We mould small plastic parts, run a small electronics line, and sell accessories to owners of radio-controlled cars and aircraft. They ask for a servo pan-tilt mount, complete with a cased CCD camera, to see from the vehicle while driving or flying.

1. Volume: 30,000 a year.
2. Travel: pan 180 degrees; tilt from 50 degrees down to 80 degrees up. Speed: 100 degrees a second on both axes.
3. Each axis plugs into a receiver channel: three-way plug at 2.54 mm pitch, 1 to 2 ms pulses, 5 V nominal and 6 V at most. With both axes jammed, the mount may draw 2 A, and nothing in it may break.
4. The camera takes 9 to 12 V from the video transmitter and returns composite video. Its lead must not fit the receiver.
5. The camera must take M12 x 0.5 board lenses, which owners change and refocus. Focus must hold in vibration, and dust must stay off the sensor.
6. The vehicle's deck has holes for four M2 screws, 28.5 mm apart across and 32.5 mm fore and aft, with the nuts underneath.
7. Size, leads apart: 80 mm high with the lens level, 45 mm wide across the head. At any tilt, nothing may reach more than 70 mm from the pan axis.
8. Mass: 65 g at most, with camera.
9. Use is outdoors, in damp air and dust, with turns of 3 g.
10. A 10 N knock on the lens, from the front or either side, must leave the camera in place and the mount working.
11. An owner must be able to replace a worn servo with an ordinary hobby-shop one, using a small screwdriver.
12. Our toolroom builds moulds with two side cores at most. Assembly is by hand, without adhesive, and metal parts are bought in.

# The design

**What the head weighs on its axes**

I expect about 28 g to tilt: camera, cradle and one servo, with their centre some 15 mm from the tilt axis. That needs 0.028 × 9.81 × 0.015 = 0.004 N m, or 0.012 N m at 3 g.

Pan carries no weight on level ground, but a banked aircraft turns gravity across its axis. With the head's centre up to 33 mm out, that is 0.009 N m, or 0.027 N m at 3 g.

A metal-geared servo of the 9 g class stalls at 0.12 N m on 5 V, and I estimate 0.05 N m lasting. One of half that torque would be past its limit on pan. The same servo on both axes means one spare for the owner. The structure must stand 0.15 N m, a stall on 6 V.

**Two servos inside 45 mm**

The servo is 31 mm long to its shaft tip. Outside an arm, beside a 30 mm camera, it would make the head over 61 mm wide. So it lies across the head behind the camera, between the arms, and tilts with it.

The pan servo could stand on the deck under a turntable. That is about as low, and gives a knock a shorter lever on the horn. But the turntable would fill the space under the tilting servo, where the leads need their slack. I hang the servo shaft down instead, so that its case turns with the yoke. Between its flank and the idle arm is a trough 8.2 mm wide for the leads.

The tilt axis lies 18.5 mm ahead of the pan axis and 41 mm above the deck. Away from its ears, the tilting servo's lower corner sweeps 7.9 mm, which leaves 18.5 − 5.85 − 7.9 = 4.7 mm in front of the pan servo for its lead to turn. At 80 degrees up, the tilt servo passes 0.6 mm over the pan servo, so there is hardly any more upward travel to be had.

**A yoke split down the middle**

A one-piece yoke would need a side core for the pivot pin, another for the horn recess, and more inside for the grooves that hold the servo's ears. The limit is two. Split on the pan axis, each half is drawn along the tilt axis and needs none.

Two 2 x 12 mm tapping screws close the halves until they meet. Crush ribs bite 0.15 mm into each flank of the servo, so its width doesn't change the distance between the arms. The swelling of damp nylon does, by some 0.2 mm in 30 mm. The arms are 2 mm thick.

**Holding the horns**

Moulding the splines into our own parts would tie the mount to one servo's teeth. The stock horns come with each servo, so I key those instead.

The cross horn lies in a pocket in the base, with four 1.5 mm screws at 6 mm radius. At stall each takes 0.15 / (4 × 0.006) = 6 N. The single-arm horn lies in a teardrop recess on the outside of the driven arm.

On the idle side an ear of the cradle runs on a moulded 4.6 mm pin with 0.3 mm of play. A metal bearing would add a bought part for a load of some 12 N at the worst knock. The pin alone would hold the ear by only 1.5 mm of overlap, and I estimate that 4 to 7 N toward the idle side would spring it off. So a 2 x 5 mm tapping screw in the pin's end holds a 6 mm washer, wider than the ear's 4.9 mm bore.

**Camera**

A 26.8 mm board in 1.2 mm walls gives a case 30 mm square and 10 mm deep. A skirt inside the shell seats on the board round the sensor and, with the lens, closes off dust and light. The lens has 7.1 mm of thread in the tube, and a ring locks it.

The camera snaps between two nylon clips, so it comes out after a crash without tools. Their hooks reach 0.8 mm on to flat lands at its front edge.

**Materials and moulds**

At 30,000 a year each plastic piece has its own mould.

- The yoke halves and cradle are PA6, since the clips and ear must bend and the pin runs dry. The base is PA6 too.
- The camera shell and back are ABS, which swells far less in damp air and so keeps the lens's distance.
- The base, shell and back are straight pulls. The shell's lens bore is drilled to size and tapped afterwards.
- The cradle uses both permitted side cores, for its ear and its lugs. Windows in its plate let blades of the core form the hooks.
- The board is four-layer FR4, with its surface-mounted parts reflowed, except the sensor, which is soldered by hand.

Servos, horns, lens, ring, sensor, connectors, brass spacers, screws, nuts, washer and strap are bought. The machine screws have a nylon locking patch against vibration.

**Leads across two moving axes**

The tilt lead goes through a clip on the cradle. A small elastic hook-and-loop strap binds the video lead to it; a heat-shrink sleeve would have to be cut and renewed with every new tilt servo. Both pass under the tilt servo into the trough, rise in a free bow, and go under a finger on the yoke. That stretch holds 58 mm, and 80 degrees up takes 53 mm, by estimate. Slack for pan hangs behind the yoke. The video lead has polarised plugs at 2 mm pitch, which do not fit the receiver's pins.

**Assembly and repair**

1. Centre both servos. Screw the arm horn into its yoke half, then fit the tilt servo and its shaft screw.
2. Lay in the pan servo and close the yoke.
3. Slide the cradle sideways on to the pin, screw it to the tilt servo's ears, and fit the pin's washer and screw.
4. Fit the cross horn, then the base from below.
5. Snap in the finished camera, dress the leads and focus.

To change either servo, the owner takes out the pin's screw, takes off the cradle and opens the yoke. The tilt servo's lead comes free when the strap is opened by hand. The pan servo's shaft screw is reached through a 5 mm hole under the base, with the mount off the vehicle.

**Check against the brief**

- Volume: not shown. Every moulding suits 30,000 a year, but the hours of hand soldering and assembly have to be worked out. Not costed.
- Travel: likely missed on 1 to 2 ms pulses, which turn an ordinary servo only about 90 degrees. Each axis needs a pulse stretcher between its plug and the receiver; a special servo with wider travel couldn't be replaced with an ordinary one. The layout allows 180 degrees of pan and 50 down to 80 up, but the 0.6 mm gap and the leads must be tried at the ends, and so must the servo's full travel on 1 to 2 ms pulses.
- Speed: to be tested. I estimate 400 degrees a second unloaded.
- Supply: met. Two stalled servos draw 1.4 A on 5 V, and about 1.7 A on 6 V.
- Jammed axes: to be tested at 0.15 N m, and for heat. Stalled on 6 V, each motor takes 6 × 0.84 = 5 W and may burn out, so its maker must say how long it stands that, or each lead needs a cut-out.
- Camera supply and video: to be tested. Chip pin numbers and bias voltages must be checked against their data sheets before boards are ordered.
- Separate video lead: met.
- Lens thread: met. Focus in vibration and dust sealing: to be tested.
- Deck holes: met. With the head turned aside, three of the screws drop straight in. The front hole on the driven side lies under the yoke or the head at every pan angle, so its screw is put in from the side with tweezers. The nuts are tightened from below.
- Height: met, 71.7 mm. Width: met, 42.5 mm from the head of the pin's screw to the shaft screw head. Reach: met, 62.9 mm at its worst, about 28 degrees down.
- Mass: met by estimate, 56 g.
- 3 g turns: met by estimate, 0.027 N m against 0.05 N m.
- Damp air and dust: to be tested; ordinary servos of this class have no seals.
- 10 N knock toward the idle side: missed with the lens steeply up, for the reason below, otherwise to be tested. The washer stops the ear after 0.4 mm. At worst the ear bears on one side of the washer's rim and levers the screw with 10 × (3 + 2) / 2 = 25 N. That is 25 / (π × 2 × 2.9) = 1.4 MPa on its thread, and damp nylon bears over ten times as much. Unless the head looks steeply up, the pan servo gives way first, at about 0.15 / 0.058 = 2.6 N.
- Other knocks: missed with the lens steeply up, otherwise to be tested. There is no thrust bearing under the yoke, so a frontal 10 N on a level lens puts 10 × 0.051 = 0.5 N m on the nylon cross horn, near its yield by estimate. From the side at 80 degrees up it is 10 × 0.078 = 0.8 N m, which is past it. The horn is a stock spare, but the mount must go on working, so the yoke needs a bearing rim that rests on the base. Its diameter and its drag on pan have to be worked out, and the knocks tested. A side knock also pulls on one of the camera's hooks with about 10 × 31.6 / 30 = 11 N; whether the clips hold isn't shown yet, and needs its own sum.
- Servo replacement: missed for the pan servo, since a screwdriver alone doesn't undo the deck's nuts. The deck needs fixed nuts, with the front screw on the driven side turned while the yoke is off, or a hole under the shaft screw; which of them is for you to say. Met for the tilt servo, if the new one has the same case and either a 20-tooth spline or horns of the same outline. The pan servo's grip between used crush ribs is to be tested. So are the strap's grip and its room under the tilt servo, for at 50 degrees down it comes close to the pan servo's lead.
- Two side cores, no adhesive, bought metal parts: met.

The model that follows doesn't yet have the bearing rim or the pulse stretchers. Both hold up its release: the travel needs the stretchers, and the rim changes the moulds and must first pass your 10 N knock.

design.py (build123d, millimetres) builds the pieces and their assembly, and ends with product, the parts list, where each made piece names the folder of its shop programs. Its other words: bodies: what moves as one, the first standing still; joins: how the copies of a body hold; joints: a tree, each at 0 in the pose drawn; cables: drawn only; order: each copy with the way it comes from, and how far; show: about six seconds of the product at work; stands: false if it is held, hung or bolted down; mounted: what a wall, door or bench holds; in_place: wound, tied or threaded where it sits; yearly: how many are made in a year; spec: the ratings, loads, sizes and flows of such a product; drives: what moves each axis; tools: tool points with their payload. Part 1 of 2:

FILE: design.py
"""Two-axis servo pan-tilt mount with a cased CCD camera.

The pan axis is Z. The lens looks toward -Y, and the tilt axis runs along X, with the
idle pivot at -X and the servo horn at +X.
"""
import math

from build123d import *


DRAFT = 1.0
FINE_DRAFT = 0.6  # on seats, bores and the yoke's long flanks
LEAD_IN = 0.3
SEAT_PLAY, WIDE_PLAY = 0.1, 0.15  # on each side of a moulded seat; the wide one where stiff walls stand far apart
EDGE_R, ROOT_R = 0.4, 0.5  # outer edges and inner corners of the mouldings
LOOK_UP = 16
PAN_TRAVEL, TILT_DOWN, TILT_UP = 180, 50, 80

# Screws: diameter, length, pilot hole, clearance hole
YOKE_SCREW_D, YOKE_SCREW_L, YOKE_PILOT, YOKE_CLEAR = 2.0, 12, 1.6, 2.2
HORN_SCREW_D, HORN_SCREW_L, HORN_HOLE_D, HORN_CLEAR = 1.5, 5, 1.1, 1.7
CAMERA_SCREW_D, CAMERA_SCREW_L, CAMERA_PILOT, CAMERA_CLEAR = 1.7, 6, 1.35, 1.9
M2, M2_PITCH, M2_CLEAR, SHAFT_SCREW_L, LUG_SCREW_L = 2.0, 0.4, 2.2, 4, 12
NUT_AF, NUT_H, SPACER_D, SPACER_L = 4.0, 1.6, 3.2, 4.0
SPACER_SUNK, SPACER_BITE = 1.0, 0.1  # each spacer's knurl is pressed this far into its lug

# Micro servo, 9 g class: Z along its shaft from the bottom of the case, X along the case
SERVO_L, SERVO_W, SERVO_H, SERVO_R = 23.1, 11.7, 24.0, 0.8
SERVO_MID = (SERVO_L - SERVO_W) / 2  # from the shaft to the middle of the case
SERVO_SEAMS = (6.2, 17.4)
EAR_SPAN, EAR_Z, EAR_T, EAR_HOLES = 31.8, 18.0, 2.0, 27.8
EAR_SCREW_X = (SERVO_MID - EAR_HOLES / 2, SERVO_MID + EAR_HOLES / 2)
GEAR_COVER_Z, IDLER_COVER_D, IDLER_X = 28.0, 5.4, 5.8
SPLINE_Z, SPLINE_D, SPLINE_ROOT, SPLINE_TEETH = 31.0, 4.7, 4.2, 20  # micro servo output spline
JOURNAL_D, JOURNAL_Z, GEAR_D, GEAR_Z, GEAR_T, SHAFT_TAP, END_FLOAT = 4.8, 20.0, 9.0, 24.0, 2.5, 5.0, 0.05
LEAD_Z, WIRE_D = 4.1, 1.2
CASE_SCREW_L, CASE_SCREW_W, CASE_SCREW_SEAT, CASE_SCREW_D = 20.2, 8.8, 1.0, 1.2
CASE_SCREWS = [(SERVO_MID + i * CASE_SCREW_L / 2, j * CASE_SCREW_W / 2) for i in (-1, 1) for j in (-1, 1)]
PLUG_L, PLUG_W, PLUG_T, PLUG_PITCH = 14.0, 7.9, 2.6, 2.54  # three-way 2.54 mm servo socket
PLUG_X, PLUG_YS = -40.0, (75.0, 84.0, 66.0)  # where the tilt, pan and video leads end
CONTACT_X, CONTACT_L, CONTACT_W, LANCE_X, LANCE_L = 1.5, 11.5, 1.6, 7.5, 2.8
TROUGH_X, BOW_Y, BOW_Z = -11.0, 6.5, 43.0  # the service loop between the pan servo and the pin-side arm
LOOP_R = 3.1 * WIRE_D
STRAP_W, STRAP_T = 5.0, 0.8

# The stock horns that come with the servos: Z from the flat outer face toward the servo
HORN_H, HORN_T, HORN_HUB_D, HORN_PLAY = 4.3, 1.5, 6.7, 0.1
HORN_SEAT, HORN_FLOOR, HORN_RECESS_D = 0.7, 1.7, 4.6  # the screw's seat, and the floor that the spline bears on
HORN_HOLE_0, HORN_HOLE_PITCH = 4.5, 2.0
CROSS_SPAN, CROSS_W, CROSS_RADII = 19.4, 3.8, (4.2, 6.0, 7.8)
CROSS_SCREW_R = CROSS_RADII[1]
ARM_HORN_R, ARM_HORN_TIP_R, ARM_HORN_L, ARM_HORN_HOLES = 3.7, 2.3, 12.0, 5
ARM_HORN_RADII = [HORN_HOLE_0 + k * HORN_HOLE_PITCH for k in range(ARM_HORN_HOLES)]
ARM_HORN_SCREW_R = ARM_HORN_RADII[-2]

# Base
BASE_W, BASE_L, BASE_T, BASE_R, BASE_EDGE_R = 34.5, 38.5, 3.0, 2.5, 0.5
BASE_Y = 4.5  # the plate's middle lies behind the boss
MOUNT_W, MOUNT_L, MOUNT_BORE_D, MOUNT_BORE_DEPTH = 28.5, 32.5, 4.3, 1.3  # four M2 screws
BASE_RIM, BASE_HOLLOW, BASE_PAD = 1.5, 1.4, 5.8
BOSS_D, BOSS_WALL, BOSS_TOP = 24.0, 1.1, 11.8
POCKET_Z, POCKET_WALL, ACCESS_D = 4.0, 1.0, 5.0
HORN_SCREW_BORE_D, BASE_SCREW_Z = 3.2, 2.5

# Yoke: in the product's frame, each half drawn toward +X
PAN_TOP_Z = POCKET_Z + HORN_FLOOR + SPLINE_Z  # the upturned servo's bottom
TRAY_HALF_W, TRAY_L, TRAY_Y, TRAY_Z0, TRAY_Z1, TRAY_R = 9.2, 36.0, 5.0, 13.8, 23.4, 1.5
TRAY_FRONT, TRAY_REAR = TRAY_Y - TRAY_L / 2, TRAY_Y + TRAY_L / 2
LEDGE_Z, SHOULDER = 21.7, 4.4  # the shoulder rises at 45 degrees from the ledge to the arm
ARM_T, ARM_R, KNEE_R, CREASE_R = 2.0, 5.1, 4.0, 1.0
PIN_ARM_X, HORN_ARM_X = 16.1, 18.0  # outer faces
TILT_Y, TILT_Z = -18.5, 41.0
ARM_KNEE, ARM_HEEL_Z = (TILT_Y + 15.0, TILT_Z + 3.8), 24.6
WINDOW, WINDOW_R = [(-6.8, 27.3), (10.2, 27.3), (-2.4, 36.6), (-6.8, 36.6)], 0.9
RIB_T, RIB_H, RIB_PITCH = 1.2, 2.4, 15.0
CLAMP_PITCH, CLAMP_Z, CLAMP_SEAT_X, CLAMP_POCKET_D = 30.0, 20.9, 7.0, 4.2
CRUSH_R, CRUSH_H, CRUSH_BITE, CRUSH_L, CRUSH_PITCH = 0.4, 0.35, 0.15, 4.0, 18.0  # ribs that grip the pan servo when the halves meet
PEG_D, PEG_L, PEG_Z = 1.2, 1.5, 15.2
PIVOT_D, PIVOT_L, PIVOT_PLAY, COLLAR_D, COLLAR_T = 4.6, 2.9, 0.3, 7.0, 0.2
PIVOT_SCREW_L, WASHER_D, WASHER_T = 5, 6.0, 0.5  # the washer is wider than the ear's bore
GRIP_X, GRIP_Y, GRIP_W, GRIP_T, GRIP_GAP = 5.5, 19.5, 2.4, 1.2, 2.0  # the finger that pinches two leads to the tray
HORN_FACE_X, HORN_RIM = 20.4, 0.9
ARM_SCREW_X = HORN_ARM_X - ARM_T
TILT_SERVO_X = HORN_FACE_X - HORN_FLOOR - SPLINE_Z  # the tilt servo's bottom

# Cradle: origin on the tilt axis, Y up along the plate, Z the way the lens looks
PLATE_HALF_W, PLATE_TOP, PLATE_FOOT, PLATE_R = 18.6, 30.7, 1.0, 8.0
PLATE_BACK, PLATE_T = 6.0, 1.6
PLATE_FRONT = PLATE_BACK + PLATE_T
TONGUE_HALF_W, TONGUE_Y = 13.0, -7.5
CAMERA_Y = 13.8
CLIP_Y, CLIP_W, CLIP_T, CLIP_TIP_T, CLIP_HOOK_H = 13.7, 15.4, 1.6, 1.3, 2.1
HOOK_X, HOOK_PLAY, HOOK_RAKE = 13.7, 0.1, 0.1  # a hook's tip, its height over the camera's front, and its undercut
CLIP_PINCH = 0.2  # each clip leans this far into the camera's flank, and keeps it from rattling
CLIP_SLOT_W, CLIP_SLOT_L = 2.8, 16.4
BRACE_Y, BRACE_T, BRACE_H, BRACE_RAMP = 23.0, 1.2, 3.0, 7.0  # the rib behind the plate that ties the clips' roots together
TOP_LIP_W, TOP_LIP_T, TOP_LIP_H = 14.5, 1.3, 2.3
FOOT_LIP_X, FOOT_LIP_W, FOOT_LIP_T, FOOT_LIP_H = 1.9, 7.3, 1.5, 2.8
LIP_LEAD_IN, LIP_LEAD_H = 0.8, 1.3
PIVOT_EAR_R, PIVOT_EAR_T, PIVOT_EAR_ROOT = 4.5, 1.7, 16.3
LUG_T, LUG_R, LUG_ROOT = 2.4, 2.1, 5.5
NUT_SEAT_W, NUT_STOP_T, NUT_STOP_Z = 4.0, 0.9, 1.2
SPACER_X = TILT_SERVO_X + EAR_Z - SPACER_L  # the floor of a spacer's socket
LUG_X = SPACER_X + SPACER_SUNK
FINGER_X = TILT_SERVO_X + LEAD_Z  # the cable clip is in line with the servo's lead
FINGER_GAP, FINGER_T, FINGER_FOOT, FINGER_W, FINGER_H, FINGER_BARB = 4.2, 1.1, 2.0, 3.0, 5.8, 0.7

# Camera: Z from its back toward the lens
CAMERA_W, CAMERA_D, CAMERA_R, CAMERA_EDGE_R = 30.0, 10.0, 1.6, 0.8
CAMERA_WALL = 1.2
LAND_L, LAND_R = 14.6, 0.3  # under each hook the front's edge is nearly square
CHAMBER_W, CHAMBER_L, CHAMBER_R, SKIRT_T = 13.0, 14.4, 0.6, 1.0  # the sensor's dark chamber
PANEL_W, PANEL_T, PANEL_R = 21.5, 0.7, 1.4
CHAMBER_TOP = CAMERA_D + PANEL_T - CAMERA_WALL
POST_PITCH, PANEL_HOLE_D, PANEL_HOLE_DEPTH = 18.0, 2.0, 1.0
POST_D = 3.6
SCREW_POSTS = [(-POST_PITCH / 2, -POST_PITCH / 2), (POST_PITCH / 2, POST_PITCH / 2)]
TUBE_D, TUBE_TOP, TUBE_DRAFT = 16.4, 20.6, 1.5
LENS_THREAD_D, LENS_PITCH = 12.0, 0.5  # M12 x 0.5 S-mount
LENS_REAR, LENS_HEAD_Z, LENS_FRONT, LENS_HEAD_D = 13.5, 26.0, 31.6, 14.3
LENS_MOUTH_D, LENS_THROAT_D, LENS_MOUTH_DEPTH, GLASS_D = 11.3, 8.4, 1.5, 7.2
GLASS_RIM_Z, GLASS_CROWN = 28.8, 1.0
RING_D, RING_H, RING_FLUTES, FLUTE_R, FLUTE_DEPTH = 16.0, 2.4, 24, 0.7, 0.4  # the lens's lock ring
COVER_T, COVER_SUNK, NOTCH_PLAY = 1.1, 0.2, 0.2
GATE_RELIEF = 0.4  # the cover's upper edge stands back, so that the gate's stub clears the shell
PILLAR_D, PILLAR_BORE_D, PILLAR_FLOOR = 5.4, 3.4, 1.3
BOARD_W, BOARD_T, BOARD_Z, BOARD_R = 26.8, 1.0, 4.9, 1.0
PILLAR_H = BOARD_Z - COVER_SUNK
SENSOR_W, SENSOR_L, SENSOR_H = 12.2, 11.4, 3.35  # 16-lead CCD package
SENSOR_PITCH, SENSOR_FOOT, SENSOR_LEAD_W, SENSOR_LEAD_T = 1.27, 0.9, 0.5, 0.25  # its leads, formed for surface mounting
SOCKET_X, SOCKET_W, SOCKET_L, SOCKET_H, SOCKET_PROUD = 9.7, 7.9, 7.6, 4.8, 0.9  # JST PH, three-way, side entry
SOCKET_PITCH, SOCKET_PIN_BACK, SOCKET_PIN_HOLE = 2.0, 6.25, 0.75
SOCKET_FACE_Y = -CAMERA_W / 2 - SOCKET_PROUD
SOCKET_PINS = [(SOCKET_X + k * SOCKET_PITCH, SOCKET_FACE_Y + SOCKET_PIN_BACK) for k in (-1, 0, 1)]
VIDEO_PLUG_W, VIDEO_PLUG_H, VIDEO_PLUG_IN, VIDEO_PLUG_OUT, VIDEO_D = 6.7, 4.1, 5.0, 1.8, 0.9  # JST PH housing, and one core of its lead
VIDEO_PLUG_Z = -(SOCKET_H - VIDEO_PLUG_H) + 0.15  # the plug's upper face, under the socket's floor

CLIP_X = CAMERA_W / 2 + SEAT_PLAY  # a clip's inner face at the plate
CLIP_WAIST = CAMERA_W / 2 - math.tan(math.radians(DRAFT)) * CAMERA_D - CLIP_PINCH  # and under its hook
HOOK_Z = PLATE_FRONT + CAMERA_D + HOOK_PLAY
LIP_Y = CAMERA_W / 2 + WIDE_PLAY
FINGER_BARB_Z = PLATE_FRONT + FINGER_H - 1.4
FINGER_SLOT_L = FINGER_W + 0.5

DOWN = (Align.CENTER, Align.CENTER, Align.MAX)
UP = (Align.CENTER, Align.CENTER, Align.MIN)


def lean(length, angle=DRAFT):
    """How far a drafted face moves over that length."""
    return length * math.tan(math.radians(angle))


def tangent_point(centre, radius, point, side):
    """Where a line from the point touches the circle; side +1 is anticlockwise from the point."""
    dx, dy = point[0] - centre[0], point[1] - centre[1]
    angle = math.atan2(dy, dx) + side * math.acos(radius / math.hypot(dx, dy))
    return (centre[0] + radius * math.cos(angle), centre[1] + radius * math.sin(angle))


def corners_at(sketch, *points):
    """The sketch's corners nearest to these points."""
    return [sketch.vertices().sort_by_distance((*p, 0))[0] for p in points]


def star(tip_d, root_d, teeth):
    """The corners of a spline's or a straight knurl's section."""
    return [((root_d if k % 2 else tip_d) / 2 * math.cos(k * math.pi / teeth),
             (root_d if k % 2 else tip_d) / 2 * math.sin(k * math.pi / teeth)) for k in range(2 * teeth)]


def teardrop(grow=0.0):
    """The arm horn's outline, pointing along +X, grown all round."""
    big, small = ARM_HORN_R + grow, ARM_HORN_TIP_R + grow
    s = (big - small) / ARM_HORN_L
    c = math.sqrt(1 - s * s)
    tip_x = ARM_HORN_L + small * s
    with BuildSketch() as outline:
        with BuildLine():
            ThreePointArc((big * s, big * c), (-big, 0), (big * s, -big * c))
            Line((big * s, -big * c), (tip_x, -small * c))
            ThreePointArc((tip_x, -small * c), (ARM_HORN_L + small, 0), (tip_x, small * c))
            Line((tip_x, small * c), (big * s, big * c))
        make_face()
    return outline.sketch


def lobe(centre, radius, low_root, high_root):
    """A round-ended lug that hangs from the cradle's back, between two points of its root."""
    low, high = tangent_point(centre, radius, low_root, 1), tangent_point(centre, radius, high_root, -1)
    with BuildSketch() as outline:
        with BuildLine():
            Polyline(high, high_root, low_root, low)
            ThreePointArc(low, (centre[0], centre[1] - radius), high)
        make_face()
    return outline.sketch


# ---------------------------------------------------------------- base

def make_base():
    inner_r, boss_h = BOSS_D / 2 - BOSS_WALL, BOSS_TOP - BASE_T
    slot_w, hub_r = CROSS_W + 2 * HORN_PLAY, HORN_HUB_D / 2 + HORN_PLAY
    with BuildPart() as base:
        with BuildSketch():
            with Locations((0, BASE_Y)):
                RectangleRounded(BASE_W, BASE_L, BASE_R)
        extrude(amount=BASE_T, taper=DRAFT)
        fillet(base.faces().sort_by(Axis.Z)[-1].edges(), BASE_EDGE_R)

        # hollow underside, with a rim and a pad at each corner
        with BuildSketch():
            with Locations((0, BASE_Y)):
                Rectangle(BASE_W - 2 * BASE_RIM, BASE_L - 2 * BASE_RIM)
                with GridLocations(BASE_W, BASE_L, 2, 2):
                    RectangleRounded(2 * BASE_PAD, 2 * BASE_PAD, BASE_R, mode=Mode.SUBTRACT)
        extrude(amount=BASE_HOLLOW, mode=Mode.SUBTRACT)

        # boss
        with BuildSketch(Plane.XZ):
            Polygon((inner_r - lean(boss_h, FINE_DRAFT), BASE_T), (BOSS_D / 2 + lean(boss_h), BASE_T),
                    (BOSS_D / 2, BOSS_TOP), (inner_r, BOSS_TOP), align=None)
        revolve(axis=Axis.Z)
        circles = base.edges().filter_by(GeomType.CIRCLE).filter_by_position(Axis.Z, BASE_T, BASE_T)
        fillet(circles.sort_by(SortBy.RADIUS)[-1], ROOT_R)

        # cross-shaped rib with the pocket that keys the servo's 19.4 mm cross horn
        with BuildSketch(Plane.XY.offset(BASE_T)):
            with PolarLocations(0, 2, angular_range=180):
                Rectangle(BOSS_D, slot_w + 2 * POCKET_WALL)
            Circle(hub_r + POCKET_WALL)
            Circle(inner_r + BOSS_WALL / 2, mode=Mode.INTERSECT)
        extrude(amount=POCKET_Z + HORN_T - BASE_T)
        with BuildSketch(Plane.XY.offset(POCKET_Z)):
            with PolarLocations(0, 2, angular_range=180):
                Rectangle(BOSS_D, slot_w)
            Circle(hub_r)
            Circle(inner_r - 0.2, mode=Mode.INTERSECT)
        extrude(amount=HORN_T, mode=Mode.SUBTRACT)
        with BuildSketch(Plane.XY.offset(POCKET_Z + HORN_T)):  # lead-in
            with PolarLocations(0, 2, angular_range=180):
                Rectangle(2 * (inner_r - 0.6), slot_w + 2 * LEAD_IN)
        extrude(amount=-2 * LEAD_IN, taper=45, mode=Mode.SUBTRACT)

        # way to the shaft screw, and the horn's four screws
        Cylinder(ACCESS_D / 2, POCKET_Z, align=UP, mode=Mode.SUBTRACT)
        with PolarLocations(CROSS_SCREW_R, 4):
            Cylinder(HORN_CLEAR / 2, POCKET_Z, align=UP, mode=Mode.SUBTRACT)
            Cylinder(HORN_SCREW_BORE_D / 2, BASE_SCREW_Z, align=UP, mode=Mode.SUBTRACT)

        with Locations((0, BASE_Y, BASE_T)):
            with GridLocations(MOUNT_W, MOUNT_L, 2, 2):
                CounterBoreHole(M2_CLEAR / 2, MOUNT_BORE_D / 2, MOUNT_BORE_DEPTH, BASE_T)
    return base.part


# ---------------------------------------------------------------- yoke

def yoke_inside(arm_x):
    """The inner face of a yoke half in section (x, z): tray top, shoulder, foot of the arm."""
    foot_x, foot_z = arm_x - ARM_T, LEDGE_Z + SHOULDER + ARM_T * math.tan(math.radians(22.5))
    top = TRAY_Z1 + lean(TRAY_HALF_W)
    return [(0, TRAY_Z1), (foot_x - (foot_z - top), top), (foot_x, foot_z)]


def servo_seat():
    """The room in a yoke half for the 23.1 x 11.7 micro servo, with the groove for its ears."""
    depth, height, middle = SERVO_W / 2 + CRUSH_H - CRUSH_BITE, TRAY_Z1 - TRAY_Z0 + 2, (TRAY_Z0 + TRAY_Z1) / 2
    opening = 2 * (SEAT_PLAY + lean(depth, FINE_DRAFT))
    with BuildPart() as seat:
        with BuildSketch(Plane.YZ) as mouth:
            with Locations((SERVO_MID, middle)):
                Rectangle(SERVO_L + opening, height)
            with Locations((SERVO_MID, PAN_TOP_Z - EAR_Z - EAR_T / 2)):
                Rectangle(EAR_SPAN + 2 * WIDE_PLAY + opening, EAR_T + opening)
        extrude(amount=depth, taper=FINE_DRAFT)
        with BuildSketch(Plane.YZ):  # lead-in
            add(mouth.sketch_local)
            offset(amount=LEAD_IN, kind=Kind.INTERSECTION)
        extrude(amount=2 * LEAD_IN, taper=45)

        # two crush ribs on the servo's flank, level with the screws, take up the scatter of its width and the nylon's swelling
        with Locations((depth - CRUSH_H + CRUSH_R, SERVO_MID, CLAMP_Z)):
            with GridLocations(0, CRUSH_PITCH, 1, 2):
                Cylinder(CRUSH_R, CRUSH_L, mode=Mode.SUBTRACT)
    return seat.part


def yoke_half(arm_x):
    """Half a tray with its shoulder and arm: all that the two halves share."""
    ledge_x, sky, seat = arm_x - SHOULDER, TILT_Z + 2 * ARM_R, servo_seat()
    crown, chin = tangent_point((TILT_Y, TILT_Z), ARM_R, ARM_KNEE, 1), (TILT_Y, TILT_Z - ARM_R)
    neck, toe, heel = (TRAY_FRONT, TILT_Z - ARM_R), (TRAY_FRONT, TRAY_Z0), (TRAY_REAR, TRAY_Z0)
    armpit, inside = (TRAY_HALF_W, LEDGE_Z - lean(ledge_x - TRAY_HALF_W)), yoke_inside(arm_x)
    with BuildPart() as half:
        # side outline, cut down to the section
        with BuildSketch(Plane.YZ) as outline:
            with BuildLine():
                Polyline(chin, neck, toe, heel, (TRAY_REAR, ARM_HEEL_Z), ARM_KNEE, crown)
                ThreePointArc(crown, (TILT_Y - ARM_R, TILT_Z), chin)
            make_face()
            fillet(corners_at(outline, neck, toe, heel), TRAY_R)
            fillet(corners_at(outline, ARM_KNEE), KNEE_R)
        extrude(amount=arm_x + 1, taper=FINE_DRAFT)
        with BuildSketch(Plane.XZ) as section:
            Polygon((0, 0), (TRAY_HALF_W, 0), armpit, (ledge_x, LEDGE_Z), (arm_x, LEDGE_Z + SHOULDER), (arm_x, sky),
                    (arm_x - ARM_T, sky), *reversed(inside), align=None)
            fillet(corners_at(section, *inside[1:]), CREASE_R)
        extrude(amount=TRAY_L, both=True, mode=Mode.INTERSECT)
        tray_side = half.edges().filter_by_position(Axis.X, TRAY_HALF_W, TRAY_HALF_W)
        fillet(tray_side.filter_by_position(Axis.Z, 0, LEDGE_Z - 1), EDGE_R)

        with BuildSketch(Plane.YZ.offset(arm_x)) as window:
            Polygon(*WINDOW, align=None)
            fillet(window.vertices(), WINDOW_R)
        extrude(amount=-ARM_T - 0.2, mode=Mode.SUBTRACT)
        fillet(half.faces().sort_by(Axis.X)[-1].inner_wires()[0].edges(), EDGE_R)

        # two ribs under the ledge
        for y in (TRAY_Y - RIB_PITCH / 2, TRAY_Y + RIB_PITCH / 2):
            with BuildSketch(Plane.XZ.offset(-y)):
                Polygon((TRAY_HALF_W, LEDGE_Z - RIB_H), (TRAY_HALF_W + RIB_H, LEDGE_Z + 0.2), (TRAY_HALF_W, LEDGE_Z + 0.2), align=None)
            extrude(amount=RIB_T / 2, both=True)

        add(seat, mode=Mode.SUBTRACT)
    return half.part


def tray_ends(z):
    """The places (y, z) of a pair of screws or pegs."""
    return [(TRAY_Y - CLAMP_PITCH / 2, z), (TRAY_Y + CLAMP_PITCH / 2, z)]


def make_yoke_horn_side():
    on_axis = Plane((0, TILT_Y, TILT_Z), x_dir=(0, 1, 0), z_dir=(1, 0, 0))
    half, rim, recess = yoke_half(HORN_ARM_X), teardrop(HORN_PLAY + HORN_RIM), teardrop(HORN_PLAY)
    with BuildPart() as yoke:
        add(half)

        # raised rim, and the recess that keys the servo's single-arm horn
        with BuildSketch(on_axis.offset(HORN_ARM_X)):
            add(rim)
        extrude(amount=HORN_FACE_X - HORN_ARM_X)
        fillet(yoke.faces().sort_by(Axis.X)[-1].edges(), EDGE_R)
        with BuildSketch(on_axis.offset(HORN_FACE_X)):
            add(recess)
        extrude(amount=-HORN_T, mode=Mode.SUBTRACT)
        chamfer(yoke.faces().sort_by(Axis.X)[-1].inner_wires()[0].edges(), LEAD_IN)
        with BuildSketch(on_axis.offset(HORN_FACE_X - HORN_T)):
            Circle(HORN_HUB_D / 2 + HORN_PLAY)
        extrude(amount=-HORN_H, mode=Mode.SUBTRACT)

        # hole for the horn's screw
        with Locations(Plane((ARM_SCREW_X, TILT_Y + ARM_HORN_SCREW_R, TILT_Z), z_dir=(1, 0, 0))):
            Cylinder(HORN_CLEAR / 2, HORN_SCREW_L, align=UP, mode=Mode.SUBTRACT)

        # pilot holes for the clamp screws, and holes for the pegs, each with its lead-in
        for z, radius, depth in ((CLAMP_Z, YOKE_PILOT / 2, YOKE_SCREW_L - CLAMP_SEAT_X + 1.5), (PEG_Z, PEG_D / 2 + SEAT_PLAY, PEG_L + 0.5)):
            with Locations(*[Plane((0, *place), z_dir=(-1, 0, 0)) for place in tray_ends(z)]):
                CounterSinkHole(radius, radius + LEAD_IN, depth, 90)
    return yoke.part


def lead_grip():
    """A drafted finger with a rounded tip, from the pin side's shoulder toward the split."""
    root_x, under = PIN_ARM_X - ARM_T, TRAY_Z1 + lean(TRAY_HALF_W) + GRIP_GAP
    with BuildPart() as grip:
        with BuildSketch(Plane.YZ.offset(root_x)):
            with Locations((GRIP_Y, under + GRIP_T / 2)):
                RectangleRounded(GRIP_W, GRIP_T, ROOT_R)
        extrude(amount=GRIP_X - root_x, taper=FINE_DRAFT)
        fillet(grip.faces().sort_by(Axis.X)[0].edges(), LEAD_IN)
    return grip.part


def make_yoke_pin_side():
    half, grip, reach = yoke_half(PIN_ARM_X), lead_grip(), PIN_ARM_X - CLAMP_SEAT_X
    with BuildPart() as yoke:
        add(half)

        # pivot pin on its thrust collar
        with Locations(Plane((PIN_ARM_X, TILT_Y, TILT_Z), z_dir=(1, 0, 0))):
            Cylinder(COLLAR_D / 2, COLLAR_T, align=UP)
            Cylinder(PIVOT_D / 2, PIVOT_L, align=UP)
        chamfer(yoke.faces().sort_by(Axis.X)[-1].edges(), LEAD_IN)

        # pilot hole, right through the arm, for the screw whose washer keeps the cradle's ear on the pin
        with Locations(Plane((PIN_ARM_X + PIVOT_L, TILT_Y, TILT_Z), z_dir=(1, 0, 0))):
            Cylinder(YOKE_PILOT / 2, PIVOT_L + ARM_T + 0.2, align=DOWN, mode=Mode.SUBTRACT)

        # clamp screws: clearance holes, and pockets for the heads
        for y, z in tray_ends(CLAMP_Z):
            with Locations(Plane((CLAMP_SEAT_X, y, z), z_dir=(1, 0, 0))):
                Cylinder(YOKE_CLEAR / 2, CLAMP_SEAT_X, align=DOWN, mode=Mode.SUBTRACT)
                Cone(CLAMP_POCKET_D / 2, CLAMP_POCKET_D / 2 + lean(reach, FINE_DRAFT), reach, align=UP, mode=Mode.SUBTRACT)

        # finger on the shoulder, behind the servo: the tilt and video leads slide under it sideways
        add(grip)

        # pegs that locate the other half
        with BuildSketch(Plane.YZ):
            with Locations(*tray_ends(PEG_Z)):
                Circle(PEG_D / 2)
        extrude(amount=-PEG_L)
        chamfer(yoke.edges().group_by(Axis.X)[0], LEAD_IN)
        mirror(about=Plane.YZ, mode=Mode.REPLACE)
    return yoke.part


# ---------------------------------------------------------------- cradle

def upright(section, y, width):
    """A blade that stands on the plate's front: its section (x, z), drafted at both ends."""
    top = max(z for _, z in section)
    slim = width / 2 - lean(top - PLATE_FRONT)
    with BuildPart() as blade:
        with BuildSketch(Plane.XZ.offset(-y)):
            Polygon(*section, align=None)
        extrude(amount=width, both=True)
        with BuildSketch(Plane.YZ):
            Polygon((y - width / 2, PLATE_FRONT), (y + width / 2, PLATE_FRONT), (y + slim, top), (y - slim, top), align=None)
        extrude(amount=PLATE_HALF_W, both=True, mode=Mode.INTERSECT)
    return blade.part


def camera_clip():
    """The clip at +X, as moulded. Its undercut hook reaches 0.8 on to the camera's flat land,
    so that a pull can't cam it open; its lead-in eases from 50 to 30 degrees as the clip bends."""
    top, outer = HOOK_Z + CLIP_HOOK_H, CLIP_WAIST + CLIP_TIP_T
    return upright([(CLIP_X, PLATE_FRONT), (CLIP_X + CLIP_T, PLATE_FRONT), (outer, top), (outer - 0.7, top),
                    (HOOK_X + 0.6, HOOK_Z + 1.3), (HOOK_X, HOOK_Z + 0.2), (HOOK_X, HOOK_Z), (CLIP_WAIST, HOOK_Z + HOOK_RAKE)], CLIP_Y, CLIP_W)


def lip(x, side, width, thickness, height):
    """A lip above (side +1) or below the camera, with a lead-in that guides it to its seat."""
    inner, top = CAMERA_Y + side * LIP_Y, PLATE_FRONT + height
    outer = inner + side * thickness
    with BuildPart() as part:
        with BuildSketch(Plane.YZ.offset(x)) as section:
            Polygon(*[(inner, PLATE_FRONT), (outer, PLATE_FRONT), (outer, top), (inner + side * LIP_LEAD_IN, top), (inner, top - LIP_LEAD_H)][::side], align=None)
            fillet(corners_at(section, (outer, top)), EDGE_R)
        extrude(amount=width / 2, both=True)
    return part.part


def cable_finger():
    """The cable clip's finger toward +X."""
    inner, top = FINGER_X + FINGER_GAP / 2, PLATE_FRONT + FINGER_H
    under = inner - lean(FINGER_BARB_Z - PLATE_FRONT)
    return upright([(inner, PLATE_FRONT), (inner + FINGER_FOOT, PLATE_FRONT), (inner + FINGER_T - 0.3, top), (inner, top),
                    (inner - FINGER_BARB, FINGER_BARB_Z + 0.6), (inner - FINGER_BARB, FINGER_BARB_Z), (under, FINGER_BARB_Z)],
                   TONGUE_Y + FINGER_W / 2, FINGER_W)


def nut_seat(y):
    """A pocket behind a lug: its vee takes two flats of the nut, and its end wall keeps the nut under the screw."""
    back = LUG_X - LUG_T - NUT_H - SEAT_PLAY
    with BuildPart() as seat:
        with BuildSketch(Plane.XY.offset(PLATE_BACK)):
            with Locations((back - NUT_STOP_T - lean(PLATE_BACK), y)):
                Rectangle(NUT_H + NUT_STOP_T + 2 * LEAD_IN, NUT_SEAT_W, align=(Align.MIN, Align.CENTER))
        extrude(amount=-PLATE_BACK, taper=DRAFT)
        with BuildSketch(Plane.YZ.offset(back)):
            with Locations((y, 0)):
                RegularPolygon(NUT_AF / 2, 6, major_radius=False, rotation=30)
        extrude(amount=2 * NUT_H, mode=Mode.SUBTRACT)
        with Locations((back, y, NUT_STOP_Z)):
            Box(2 * NUT_STOP_T, NUT_SEAT_W, PLATE_BACK, align=(Align.MAX, Align.CENTER, Align.MAX), mode=Mode.SUBTRACT)
    return seat.part


def servo_lugs():
    """The two lugs behind the plate, which the servo's ears are screwed to; its case lies between their roots with 0.15 of play."""
    low, high = EAR_SCREW_X
    root, depth = LUG_R + lean(PLATE_BACK), PLATE_BACK + LUG_R + 1
    lobes = [lobe((low, 0), LUG_R, (low - root, PLATE_BACK), (low + root, PLATE_BACK)),
             lobe((high, 0), LUG_R, (high - root, PLATE_BACK), (high + LUG_ROOT, PLATE_BACK))]
    wide, slim = lean(PLATE_BACK, FINE_DRAFT), lean(depth - PLATE_BACK, FINE_DRAFT)
    nut_seats = [nut_seat(y) for y in EAR_SCREW_X]
    with BuildPart() as lugs:
        with BuildSketch(Plane.YZ.offset(LUG_X - LUG_T / 2)):
            add(lobes)
            with Locations((low, 0), (high, 0)):
                Circle(M2_CLEAR / 2, mode=Mode.SUBTRACT)
        extrude(amount=LUG_T, both=True)
        with BuildSketch(Plane.XZ):
            Polygon((LUG_X - LUG_T + slim, PLATE_BACK - depth), (LUG_X - slim, PLATE_BACK - depth),
                    (LUG_X + wide, PLATE_BACK), (LUG_X - LUG_T - wide, PLATE_BACK), align=None)
        extrude(amount=PLATE_TOP, both=True, mode=Mode.INTERSECT)

        # sockets for the spacers
        with BuildSketch(Plane.YZ.offset(SPACER_X)):
            with Locations((low, 0), (high, 0)):
                Circle((SPACER_D - SPACER_BITE) / 2)
        extrude(amount=LUG_T, mode=Mode.SUBTRACT)

        # the lower lug stands past the tongue's edge, and is tied to it by a wedge
        with BuildSketch(Plane.YZ.offset(LUG_X - LUG_T / 2)):
            Polygon((low - root, PLATE_BACK), (TONGUE_Y, PLATE_BACK), (TONGUE_Y, PLATE_FRONT), (low - root, PLATE_BACK + 0.5), align=None)
        extrude(amount=LUG_T / 2 + wide, both=True)

        add(nut_seats)
    return lugs.part


def pivot_ear_inside(z):
    """The x of the pivot ear's drafted inner face."""
    return -PLATE_HALF_W + PIVOT_EAR_T + lean(z, FINE_DRAFT)


def pivot_ear():
    outline, low = lobe((0, 0), PIVOT_EAR_R, (PLATE_FOOT, PLATE_BACK), (PIVOT_EAR_ROOT, PLATE_BACK)), -PIVOT_EAR_R - 1
    bore_r = (PIVOT_D + PIVOT_PLAY) / 2
    with BuildPart() as ear:
        with BuildSketch(Plane.YZ.offset(-PLATE_HALF_W)):
            add(outline)
            Circle(bore_r, mode=Mode.SUBTRACT)
        extrude(amount=2 * PIVOT_EAR_T)
        with BuildSketch(Plane.XZ):
            Polygon((pivot_ear_inside(low), low), (0, low), (0, PLATE_BACK), (pivot_ear_inside(PLATE_BACK), PLATE_BACK), align=None)
        extrude(amount=PLATE_TOP, both=True, mode=Mode.SUBTRACT)
        with Locations(Plane((pivot_ear_inside(0) - LEAD_IN, 0, 0), z_dir=(1, 0, 0))):  # lead-in for the pin
            Cone(bore_r, bore_r + 2 * LEAD_IN, 2 * LEAD_IN, align=UP, mode=Mode.SUBTRACT)
    return ear.part


def brace():
    """A rib across the plate's back, just above the clips' windows."""
    end, crest = PLATE_HALF_W - 1, PLATE_BACK - BRACE_H
    with BuildPart() as rib:
        with BuildSketch(Plane.XY.offset(PLATE_BACK)):
            with Locations((0, BRACE_Y)):
                Rectangle(2 * PLATE_HALF_W, BRACE_T)
        extrude(amount=-BRACE_H, taper=DRAFT)
        with BuildSketch(Plane.XZ):
            Polygon((-end, PLATE_BACK), (BRACE_RAMP - end, crest), (end - BRACE_RAMP, crest), (end, PLATE_BACK), align=None)
        extrude(amount=PLATE_TOP, both=True, mode=Mode.INTERSECT)
    return rib.part


def make_cradle():
    clip, finger, behind = camera_clip(), cable_finger(), [servo_lugs(), pivot_ear(), brace()]
    lips = [lip(0, 1, TOP_LIP_W, TOP_LIP_T, TOP_LIP_H), lip(FOOT_LIP_X, -1, FOOT_LIP_W, FOOT_LIP_T, FOOT_LIP_H)]
    right = [(TONGUE_HALF_W, TONGUE_Y), (TONGUE_HALF_W, PLATE_FOOT), (PLATE_HALF_W, PLATE_FOOT), (PLATE_HALF_W, PLATE_TOP)]
    with BuildPart() as cradle:
        with BuildSketch(Plane.XY.offset(PLATE_BACK)) as plate:
            Polygon(*right, *[(-x, y) for x, y in reversed(right)], align=None)
            fillet(plate.vertices().group_by(Axis.Y)[-1], PLATE_R)
            fillet(corners_at(plate, right[0], right[2]), 1)

            # windows through which the mould forms the hooks and barbs
            with Locations((0, CLIP_Y)):
                with GridLocations(2 * CLIP_X - CLIP_SLOT_W, 0, 2, 1):
                    Rectangle(CLIP_SLOT_W, CLIP_SLOT_L, mode=Mode.SUBTRACT)
            with Locations((FINGER_X, TONGUE_Y)):
                Rectangle(FINGER_GAP, 2 * FINGER_SLOT_L, mode=Mode.SUBTRACT)
        extrude(amount=PLATE_T)
        rim = cradle.faces().sort_by(Axis.Z)[-1].outer_wire().edges()
        fillet(rim.filter_by_position(Axis.Y, PLATE_FOOT + 0.1, PLATE_TOP + 1), EDGE_R)

        # lips and clips for the 30 x 30 x 10 camera, cable clip, lugs, ear and rib
        add([*lips, clip, finger, *behind])
        mirror(clip, about=Plane.YZ)
        mirror(finger, about=Plane.YZ.offset(FINGER_X))
    return cradle.part


# ---------------------------------------------------------------- camera

def socket_notch():
    """The notch for the socket in the shell's lower wall, in section (x, z)."""
    half, top = SOCKET_W / 2 + NOTCH_PLAY, BOARD_Z + NOTCH_PLAY
    return [(SOCKET_X - half - lean(top), 0), (SOCKET_X + half + lean(top), 0), (SOCKET_X + half, top), (SOCKET_X - half, top)]


def make_camera_shell(bore_d=LENS_THREAD_D, bore_draft=0):
    """With a smaller, drafted bore it is the moulding before its thread is cut."""
    inner_w, ceiling, panel_z = CAMERA_W - 2 * CAMERA_WALL, CAMERA_D - CAMERA_WALL, CAMERA_D + PANEL_T
    board_top = BOARD_Z + BOARD_T
    with BuildPart() as shell:
        with BuildSketch(Plane.XY.offset(LEAD_IN)) as waist:
            RectangleRounded(CAMERA_W, CAMERA_W, CAMERA_R)
        extrude(amount=CAMERA_D - LEAD_IN, taper=DRAFT)
        fillet(shell.faces().sort_by(Axis.Z)[-1].edges(), CAMERA_EDGE_R)
        extrude(waist.sketch, amount=-LEAD_IN, taper=45)

        # flat lands for the cradle's hooks
        with BuildSketch(Plane.XZ) as lands:
            with Locations((0, LEAD_IN)):
                Trapezoid(CAMERA_W, CAMERA_D - LEAD_IN, 90 - DRAFT, align=(Align.CENTER, Align.MIN))
            fillet(lands.vertices().group_by(Axis.Y)[-1], LAND_R)
        extrude(amount=LAND_L / 2, both=True)

        # raised panel and lens tube
        with BuildSketch(Plane.XY.offset(CAMERA_D)):
            RectangleRounded(PANEL_W, PANEL_W, PANEL_R)
        extrude(amount=PANEL_T)
        fillet(shell.faces().sort_by(Axis.Z)[-1].edges(), 0.3)
        fillet(shell.faces().filter_by(Plane.XY).sort_by(Axis.Z)[-2].inner_wires()[0].edges(), 0.3)
        with BuildSketch(Plane.XY.offset(panel_z)):
            Circle(TUBE_D / 2)
        extrude(amount=TUBE_TOP - panel_z, taper=TUBE_DRAFT)
        fillet(shell.edges().filter_by(GeomType.CIRCLE).sort_by(SortBy.RADIUS)[-1], 0.3)
        fillet(shell.faces().sort_by(Axis.Z)[-1].edges(), EDGE_R)

        # room for the board, and its two posts
        with BuildSketch():
            RectangleRounded(inner_w, inner_w, CAMERA_R - 1)
        extrude(amount=ceiling, taper=DRAFT, mode=Mode.SUBTRACT)
        fillet(shell.edges().filter_by_position(Axis.Z, ceiling, ceiling), 0.3)
        with BuildSketch(Plane.XY.offset(ceiling)):
            with Locations(*SCREW_POSTS):
                Circle(POST_D / 2)
        extrude(amount=board_top - ceiling)

        # skirt that seats on the board: with the lens it closes the sensor's chamber to light and dust
        with BuildSketch(Plane.XY.offset(ceiling)):
            RectangleRounded(CHAMBER_W + 2 * SKIRT_T, CHAMBER_L + 2 * SKIRT_T, CHAMBER_R + SKIRT_T)
        extrude(amount=board_top - ceiling, taper=FINE_DRAFT)
        with BuildSketch(Plane.XY.offset(board_top)):
            RectangleRounded(CHAMBER_W, CHAMBER_L, CHAMBER_R)
        extrude(amount=CHAMBER_TOP - board_top, taper=FINE_DRAFT, mode=Mode.SUBTRACT)

        with BuildSketch(Plane.XZ.offset(inner_w / 2 - 1)):
            Polygon(*socket_notch(), align=None)
        extrude(amount=CAMERA_WALL + 2, mode=Mode.SUBTRACT)

        # thread for the M12 x 0.5 lens
        with BuildSketch(Plane.XY.offset(CHAMBER_TOP)):
            Circle(bore_d / 2)
        extrude(amount=TUBE_TOP - CHAMBER_TOP, taper=bore_draft, mode=Mode.SUBTRACT)

        # four holes in the panel: two are blind, two go on as the pilots that the screws fill
        with Locations((0, 0, panel_z)):
            with GridLocations(POST_PITCH, POST_PITCH, 2, 2):
                Cylinder(PANEL_HOLE_D / 2, PANEL_HOLE_DEPTH, align=DOWN, mode=Mode.SUBTRACT)
            with Locations(*SCREW_POSTS):
                Cylinder(CAMERA_PILOT / 2, panel_z - BOARD_Z, align=DOWN, mode=Mode.SUBTRACT)
    return shell.part


def make_camera_back():
    """A cover, sunk below the shell's rim, whose two pillars clamp the board."""
    width, seat = CAMERA_W - 2 * (CAMERA_WALL + WIDE_PLAY), PILLAR_H - PILLAR_FLOOR
    notch_w, notch_l = SOCKET_W + 2 * NOTCH_PLAY, SOCKET_L + NOTCH_PLAY
    with BuildPart() as back:
        with BuildSketch():
            with Locations((0, -GATE_RELIEF / 2)):
                RectangleRounded(width, width - GATE_RELIEF, CAMERA_R - 1)
            with Locations((SOCKET_X - notch_w / 2, SOCKET_FACE_Y)):
                Rectangle(2 * notch_w, notch_l, align=(Align.MIN, Align.MIN), mode=Mode.SUBTRACT)
        extrude(amount=COVER_T)
        chamfer(back.faces().sort_by(Axis.Z)[-1].edges(), LEAD_IN)
        with Locations(*SCREW_POSTS):
            with Locations((0, 0, COVER_T)):
                Cone(PILLAR_D / 2, PILLAR_D / 2 - lean(PILLAR_H - COVER_T), PILLAR_H - COVER_T, align=UP)
            Cone(PILLAR_BORE_D / 2 + lean(seat), PILLAR_BORE_D / 2, seat, align=UP, mode=Mode.SUBTRACT)
            Cylinder(CAMERA_CLEAR / 2, PILLAR_H, align=UP, mode=Mode.SUBTRACT)
    return back.part


def make_camera_board():
    """The bare board."""
    with BuildPart() as board:
        with BuildSketch():
            RectangleRounded(BOARD_W, BOARD_W, BOARD_R)
            with Locations(*SCREW_POSTS):
                Circle(CAMERA_CLEAR / 2, mode=Mode.SUBTRACT)
            with Locations(*SOCKET_PINS):
                Circle(SOCKET_PIN_HOLE / 2, mode=Mode.SUBTRACT)
        extrude(amount=BOARD_T)
    return board.part


# ---------------------------------------------------------------- bought parts

def make_servo_case():
    with BuildPart() as case:
        with BuildSketch():
            with Locations((SERVO_MID, 0)):
                RectangleRounded(SERVO_L, SERVO_W, SERVO_R)
        extrude(amount=SERVO_H)
        fillet(case.faces().sort_by(Axis.Z)[-1].edges(), EDGE_R)
        for z in SERVO_SEAMS:
            with BuildSketch(Plane.XY.offset(z)):
                with Locations((SERVO_MID, 0)):
                    Rectangle(SERVO_L + 1, SERVO_W + 1)
                    RectangleRounded(SERVO_L - 0.3, SERVO_W - 0.3, SERVO_R, mode=Mode.SUBTRACT)
            extrude(amount=0.2, mode=Mode.SUBTRACT)

        # slotted ears
        with BuildSketch(Plane.XY.offset(EAR_Z)):
            with Locations((SERVO_MID, 0)):
                RectangleRounded(EAR_SPAN, SERVO_W, SERVO_R)
                with GridLocations(EAR_HOLES, 0, 2, 1):
                    Circle(M2_CLEAR / 2, mode=Mode.SUBTRACT)
                with GridLocations(EAR_SPAN, 0, 2, 1):
                    Rectangle(EAR_SPAN - EAR_HOLES, 1.1, mode=Mode.SUBTRACT)
        extrude(amount=EAR_T)

        # gear cover, and the room of the output gear
        with BuildSketch(Plane.XY.offset(SERVO_H)):
            Circle(SERVO_W / 2 - 0.45)
            with Locations((IDLER_X, 0)):
                Circle(IDLER_COVER_D / 2)
        extrude(amount=GEAR_COVER_Z - SERVO_H)
        fillet(case.faces().sort_by(Axis.Z)[-1].edges(), 0.3)
        with Locations((0, 0, JOURNAL_Z)):
            Cylinder(JOURNAL_D / 2 + 0.02, GEAR_COVER_Z - JOURNAL_Z, align=UP, mode=Mode.SUBTRACT)
        with Locations((0, 0, GEAR_Z - END_FLOAT)):
            Cylinder(GEAR_D / 2 + 0.2, GEAR_T + 2 * END_FLOAT, align=UP, mode=Mode.SUBTRACT)

        # corner notches with the case screws, and the lead's outlet
        with Locations(*[(SERVO_MID + (x - SERVO_MID) * 1.1, y * 1.22) for x, y in CASE_SCREWS]):
            Box(4.7, 4.7, CASE_SCREW_SEAT, align=UP, mode=Mode.SUBTRACT)
        with Locations(*CASE_SCREWS):
            Cylinder(CASE_SCREW_D / 2, EAR_Z + EAR_T, align=UP, mode=Mode.SUBTRACT)
        with Locations((-SERVO_W / 2, 0, LEAD_Z)):
            Box(2, WIRE_D + 0.2, 3 * WIRE_D + 0.2, mode=Mode.SUBTRACT)
    return case.part


def make_servo_output():
    with BuildPart() as output:
        with Locations((0, 0, JOURNAL_Z + END_FLOAT)):
            Cylinder(JOURNAL_D / 2, GEAR_COVER_Z - JOURNAL_Z - END_FLOAT, align=UP)
        with Locations((0, 0, GEAR_Z)):
            Cylinder(GEAR_D / 2, GEAR_T, align=UP)
        with BuildSketch(Plane.XY.offset(GEAR_COVER_Z)):
            Polygon(*star(SPLINE_D, SPLINE_ROOT, SPLINE_TEETH), align=None)
        extrude(amount=SPLINE_Z - GEAR_COVER_Z)
        with Locations((0, 0, SPLINE_Z)):
            Cylinder(M2 / 2, SHAFT_TAP, align=DOWN, mode=Mode.SUBTRACT)
    return output.part

def horn(outline, holes):
    """A flat horn of that outline, with its splined hub and its holes."""
    with BuildPart() as part:
        extrude(outline, amount=HORN_T)
        Cylinder(HORN_HUB_D / 2, HORN_H, align=UP)
        chamfer(part.faces().sort_by(Axis.Z)[-1].edges(), LEAD_IN)
        with BuildSketch(Plane.XY.offset(HORN_FLOOR)):
            Polygon(*star(SPLINE_D, SPLINE_ROOT, SPLINE_TEETH), align=None)
        extrude(amount=HORN_H, mode=Mode.SUBTRACT)
        with Locations((0, 0, HORN_H)):
            Cone(SPLINE_ROOT / 2 - 0.1, SPLINE_ROOT / 2 + LEAD_IN + 0.1, LEAD_IN + 0.2, align=DOWN, mode=Mode.SUBTRACT)
        Cylinder(HORN_RECESS_D / 2, HORN_SEAT, align=UP, mode=Mode.SUBTRACT)
        Cylinder(M2_CLEAR / 2, HORN_H, align=UP, mode=Mode.SUBTRACT)
        with Locations(*holes):
            Cylinder(HORN_HOLE_D / 2, HORN_T, align=UP, mode=Mode.SUBTRACT)
    return part.part


def make_cross_horn():
    with BuildSketch() as cross:
        with PolarLocations(0, 2, angular_range=180):
            SlotOverall(CROSS_SPAN, CROSS_W)
    return horn(cross.sketch, [place for r in CROSS_RADII for place in PolarLocations(r, 4).locations])


def make_arm_horn():
    return horn(teardrop(), [(r, 0) for r in ARM_HORN_RADII])


def pan_head_screw(d, length, head_d, head_h, point):
    """A cross-recessed pan head screw; point is the length of its taper."""
    tip_r = 0.1 * d if point > d / 2 else d / 2 - point
    with BuildPart() as screw:
        with BuildSketch(Plane.XZ):
            with BuildLine():
                Polyline((0.3 * head_d, head_h), (0, head_h), (0, -length), (tip_r, -length), (d / 2, point - length),
                         (d / 2, 0), (head_d / 2, 0), (head_d / 2, 0.45 * head_h))
                TangentArc((head_d / 2, 0.45 * head_h), (0.3 * head_d, head_h), tangent=(0, 1))
            make_face()
        revolve(axis=Axis.Z)
        for plane in (Plane.XZ, Plane.YZ):
            with BuildSketch(plane):
                Polygon((-0.28 * head_d, head_h), (-0.08 * head_d, 0.3 * head_h), (0.08 * head_d, 0.3 * head_h), (0.28 * head_d, head_h), align=None)
            extrude(amount=0.06 * head_d, both=True, mode=Mode.SUBTRACT)
    return screw.part


def tapping_screw(d, length):
    return pan_head_screw(d, length, 1.9 * d, 0.83 * d, 0.8 * d)


def m2_screw(length):
    return pan_head_screw(M2, length, 4.0, 1.6, 0.24)


def make_case_screw():
    return pan_head_screw(CASE_SCREW_D, EAR_Z + EAR_T - CASE_SCREW_SEAT, 2.3, 0.9, 0.2)


def make_nut():
    with BuildPart() as nut:
        with BuildSketch():
            RegularPolygon(NUT_AF / 2, 6, major_radius=False, rotation=30)
            Circle(M2 / 2, mode=Mode.SUBTRACT)
        extrude(amount=NUT_H)
    return nut.part


def make_washer():
    with BuildPart() as washer:
        Cylinder(WASHER_D / 2, WASHER_T, align=UP)
        Cylinder(M2_CLEAR / 2, WASHER_T, align=UP, mode=Mode.SUBTRACT)
    return washer.part


def make_spacer():
    with BuildPart() as spacer:
        with BuildSketch():
            Polygon(*star(SPACER_D, SPACER_D - 0.4, 16), align=None)
            Circle(M2_CLEAR / 2, mode=Mode.SUBTRACT)
        extrude(amount=SPACER_L)
        Cone(SPACER_D / 2 - LEAD_IN, SPACER_D / 2 - LEAD_IN + SPACER_L, SPACER_L, align=UP, mode=Mode.INTERSECT)
    return spacer.part


def make_lens_barrel():
    thread_r, head_r, throat_z = LENS_THREAD_D / 2, LENS_HEAD_D / 2, LENS_FRONT - LENS_MOUTH_DEPTH
    crests = [TUBE_TOP + k * LENS_PITCH for k in range(7)]  # the thread that stands out of the tube
    with BuildPart() as barrel:
        with BuildSketch(Plane.XZ):
            Polygon((GLASS_D / 2 - 1, LENS_REAR), (thread_r - LEAD_IN, LENS_REAR), (thread_r, LENS_REAR + LEAD_IN),
                    *[p for z in crests for p in ((thread_r, z), (thread_r - 0.25, z + LENS_PITCH / 2))],
                    (thread_r, crests[-1] + LENS_PITCH), (thread_r, LENS_HEAD_Z), (head_r - LEAD_IN, LENS_HEAD_Z), (head_r, LENS_HEAD_Z + LEAD_IN),
                    (head_r, LENS_FRONT - 0.2), (head_r - 0.2, LENS_FRONT), (LENS_MOUTH_D / 2, LENS_FRONT), (LENS_THROAT_D / 2, throat_z),
                    (LENS_THROAT_D / 2, throat_z - 0.6), (GLASS_D / 2 - 0.2, throat_z - 0.9), (GLASS_D / 2 - 0.2, GLASS_RIM_Z), (GLASS_D / 2, GLASS_RIM_Z),
                    (GLASS_D / 2, LENS_REAR + 1), (GLASS_D / 2 - 1, LENS_REAR + 1), align=None)
        revolve(axis=Axis.Z)
    return barrel.part


def make_lens_glass():
    with BuildPart() as glass:
        with BuildSketch(Plane.XZ):
            with BuildLine():
                crown, rim = (0, GLASS_RIM_Z + GLASS_CROWN), (GLASS_D / 2 - 0.2, GLASS_RIM_Z)
                Polyline(crown, (0, LENS_REAR + 1), (GLASS_D / 2, LENS_REAR + 1), (GLASS_D / 2, GLASS_RIM_Z), rim)
                TangentArc(crown, rim, tangent=(1, 0))
            make_face()
        revolve(axis=Axis.Z)
    return glass.part


def make_lock_ring():
    with BuildPart() as ring:
        Cylinder(RING_D / 2, RING_H, align=UP)
        chamfer(ring.edges().filter_by(GeomType.CIRCLE), 0.2)
        with PolarLocations(RING_D / 2 + FLUTE_R - FLUTE_DEPTH, RING_FLUTES):
            Cylinder(FLUTE_R, RING_H, align=UP, mode=Mode.SUBTRACT)
        Cylinder(LENS_THREAD_D / 2, RING_H, align=UP, mode=Mode.SUBTRACT)
    return ring.part


def make_sensor():
    """A 1/3 inch CCD with its two rows of leads, and the window over its 4.8 x 3.6 field."""
    with BuildPart() as sensor:
        Box(SENSOR_W, SENSOR_L, SENSOR_H - 0.7, align=UP)
        Box(SENSOR_W - 1.4, SENSOR_L - 1.4, SENSOR_H, align=UP)
        with GridLocations(SENSOR_PITCH, SENSOR_L + SENSOR_FOOT, 8, 2):
            Box(SENSOR_LEAD_W, SENSOR_FOOT, SENSOR_LEAD_T, align=UP)
        with Locations((0, 0, SENSOR_H)):
            Box(4.8, 3.6, 0.1, align=DOWN, mode=Mode.SUBTRACT)
    return sensor.part


def make_socket():
    """Origin in the middle of its mouth's edge, on the board's underside."""
    with BuildPart() as socket:
        Box(SOCKET_W, SOCKET_L, SOCKET_H, align=(Align.CENTER, Align.MIN, Align.MAX))
        with Locations((0, 0, VIDEO_PLUG_Z)):
            Box(VIDEO_PLUG_W, VIDEO_PLUG_IN, VIDEO_PLUG_H - 0.4, align=(Align.CENTER, Align.MIN, Align.MAX), mode=Mode.SUBTRACT)
            Box(3.4, VIDEO_PLUG_IN, SOCKET_H, align=(Align.CENTER, Align.MIN, Align.MAX), mode=Mode.SUBTRACT)
        with Locations((0, SOCKET_PIN_BACK)):
            with GridLocations(SOCKET_PITCH, 0, 3, 1):
                Box(0.5, 0.5, BOARD_T + 1, align=UP)
    return socket.part


def make_video_plug():
    """In the socket's frame; its rib keys it."""
    with BuildPart() as plug:
        with Locations((0, -VIDEO_PLUG_OUT, VIDEO_PLUG_Z)):
            Box(VIDEO_PLUG_W + 0.04, VIDEO_PLUG_OUT + VIDEO_PLUG_IN, VIDEO_PLUG_H - 0.4, align=(Align.CENTER, Align.MIN, Align.MAX))
            Box(3.2, VIDEO_PLUG_OUT + VIDEO_PLUG_IN, VIDEO_PLUG_H, align=(Align.CENTER, Align.MIN, Align.MAX))
            Box(SOCKET_W - 0.1, 0.8, VIDEO_PLUG_H - 0.4, align=(Align.CENTER, Align.MIN, Align.MAX))
    return plug.part


def make_contact():
    """A crimped socket contact along +X, with the lance that locks it in its housing."""
    with BuildPart() as contact:
        with Locations((CONTACT_X, 0, PLUG_T / 2)):
            Box(CONTACT_L, CONTACT_W, CONTACT_W, align=(Align.MIN, Align.CENTER, Align.CENTER))
        with Locations((LANCE_X, 0, PLUG_T / 2)):
            Box(LANCE_L, 1.0, PLUG_T / 2 - 0.2, align=UP)
        with Locations((CONTACT_X + CONTACT_L, 0, PLUG_T / 2)):
            Box(6.0, 0.64, 0.64, align=(Align.MAX, Align.CENTER, Align.CENTER), mode=Mode.SUBTRACT)
    return contact.part


def make_lead_plug():
    """Lying flat along +X, with the wires at x = 0; two chamfers key it."""
    with BuildPart() as plug:
        Box(PLUG_L, PLUG_W, PLUG_T, align=(Align.MIN, Align.CENTER, Align.MIN))
        chamfer(plug.edges().filter_by(Axis.X).group_by(Axis.Z)[0], 0.5)
        with GridLocations(0, PLUG_PITCH, 1, 3):
            with Locations((LANCE_X, 0, PLUG_T)):
                Box(LANCE_L, CONTACT_W, PLUG_T / 2, align=DOWN, mode=Mode.SUBTRACT)
            with Locations((0, 0, PLUG_T / 2)):
                Box(2 * PLUG_L, 1.0, 1.0, mode=Mode.SUBTRACT)
                Box(2 * (CONTACT_X + CONTACT_L), CONTACT_W, CONTACT_W, mode=Mode.SUBTRACT)
    return plug.part


def make_strap():
    """Hook-and-loop strap round the Z axis, closed, with its ends lapped at +Y.
    It binds the video lead to the tilt lead, which takes the pull off the video plug."""
    width, height = 3 * WIRE_D + 0.1, WIRE_D + VIDEO_D + 0.1
    with BuildPart() as strap:
        with BuildSketch():
            with Locations((0, STRAP_T / 2)):
                RectangleRounded(width + 2 * STRAP_T, height + 3 * STRAP_T, WIRE_D / 2 + STRAP_T)
            RectangleRounded(width, height, WIRE_D / 2, mode=Mode.SUBTRACT)
        extrude(amount=STRAP_W)
    return strap.part


# ---------------------------------------------------------------- places

def facing(origin, z_dir, x_dir=(0, 1, 0)):
    return Plane(origin, x_dir=x_dir, z_dir=z_dir).location


LEFT, RIGHT, BELOW = (-1, 0, 0), (1, 0, 0), (0, 0, -1)
FLOOR = Location((0, 0, 0))
HEAD = Location((0, TILT_Y, TILT_Z), (90 - LOOK_UP, 0, 0))
CAMERA = HEAD * Location((0, CAMERA_Y, PLATE_FRONT))
SOCKET = CAMERA * Location((SOCKET_X, SOCKET_FACE_Y, BOARD_Z))
PAN_SERVO = facing((0, 0, PAN_TOP_Z), BELOW)
TILT_SERVO = HEAD * facing((TILT_SERVO_X, 0, 0), RIGHT)
TILT_OUTPUT = facing((TILT_SERVO_X, TILT_Y, TILT_Z), RIGHT)
ARM_HORN = facing((HORN_FACE_X, TILT_Y, TILT_Z), LEFT)
LEAD_PLUGS = [Location((PLUG_X, y, 0)) for y in PLUG_YS[:2]]
FAR_VIDEO_PLUG = Location((PLUG_X + VIDEO_PLUG_OUT, PLUG_YS[2], VIDEO_PLUG_Z), (180, 0, -90))
STRAP = HEAD * Location((FINGER_X - 1.8, -13.9, 3.6), (-170, -10, -38))


# ---------------------------------------------------------------- leads

def on_head(x, y, z):
    """A point of the cradle's frame, in the product's."""
    return [round(v, 2) for v in (HEAD * Location((x, y, z))).position]


def along_head(x, y, z):
    """A direction of the cradle's frame, in the product's."""
    return [round(v, 4) for v in (HEAD * Location((x, y, z))).position - HEAD.position]


def ribbon(stations, wire_d=WIRE_D, colours=("#6b3a22", "#d8321e", "#f08a1c")):
    """A flat lead of three wires through stations (body, point, direction, step from wire to wire)."""
    return [{"d": wire_d, "finish": f"{colour} plastic",
             "through": [[body, list(Vector(point) + Vector(step) * k), list(Vector(way).normalized())] for body, point, way, step in stations]}
            for k, colour in zip((-1, 0, 1), colours)]


def station(body, point, way, side, pitch=WIRE_D):
    """Where a lead passes, its direction, and the way across it; on the head, in the cradle's frame."""
    if body == "head":
        point, way, side = on_head(*point), along_head(*way), along_head(*side)
    return (body, point, way, Vector(side).normalized() * pitch)


def in_strap(offset, pitch):
    frame = Plane(STRAP)
    return [("head", frame.from_local_coords((0, offset, z)), frame.z_dir, frame.x_dir * pitch) for z in (0, STRAP_W)]


def tail(bow, end, pitch, plug_pitch):
    """The slack for half a turn of pan: a wide bow down to the plug."""
    return [station("base", bow, (-0.2, 1, -0.5), (0.8, 0.4, 0.5), pitch),
            station("base", end, RIGHT, (0, -1, 0), plug_pitch)]
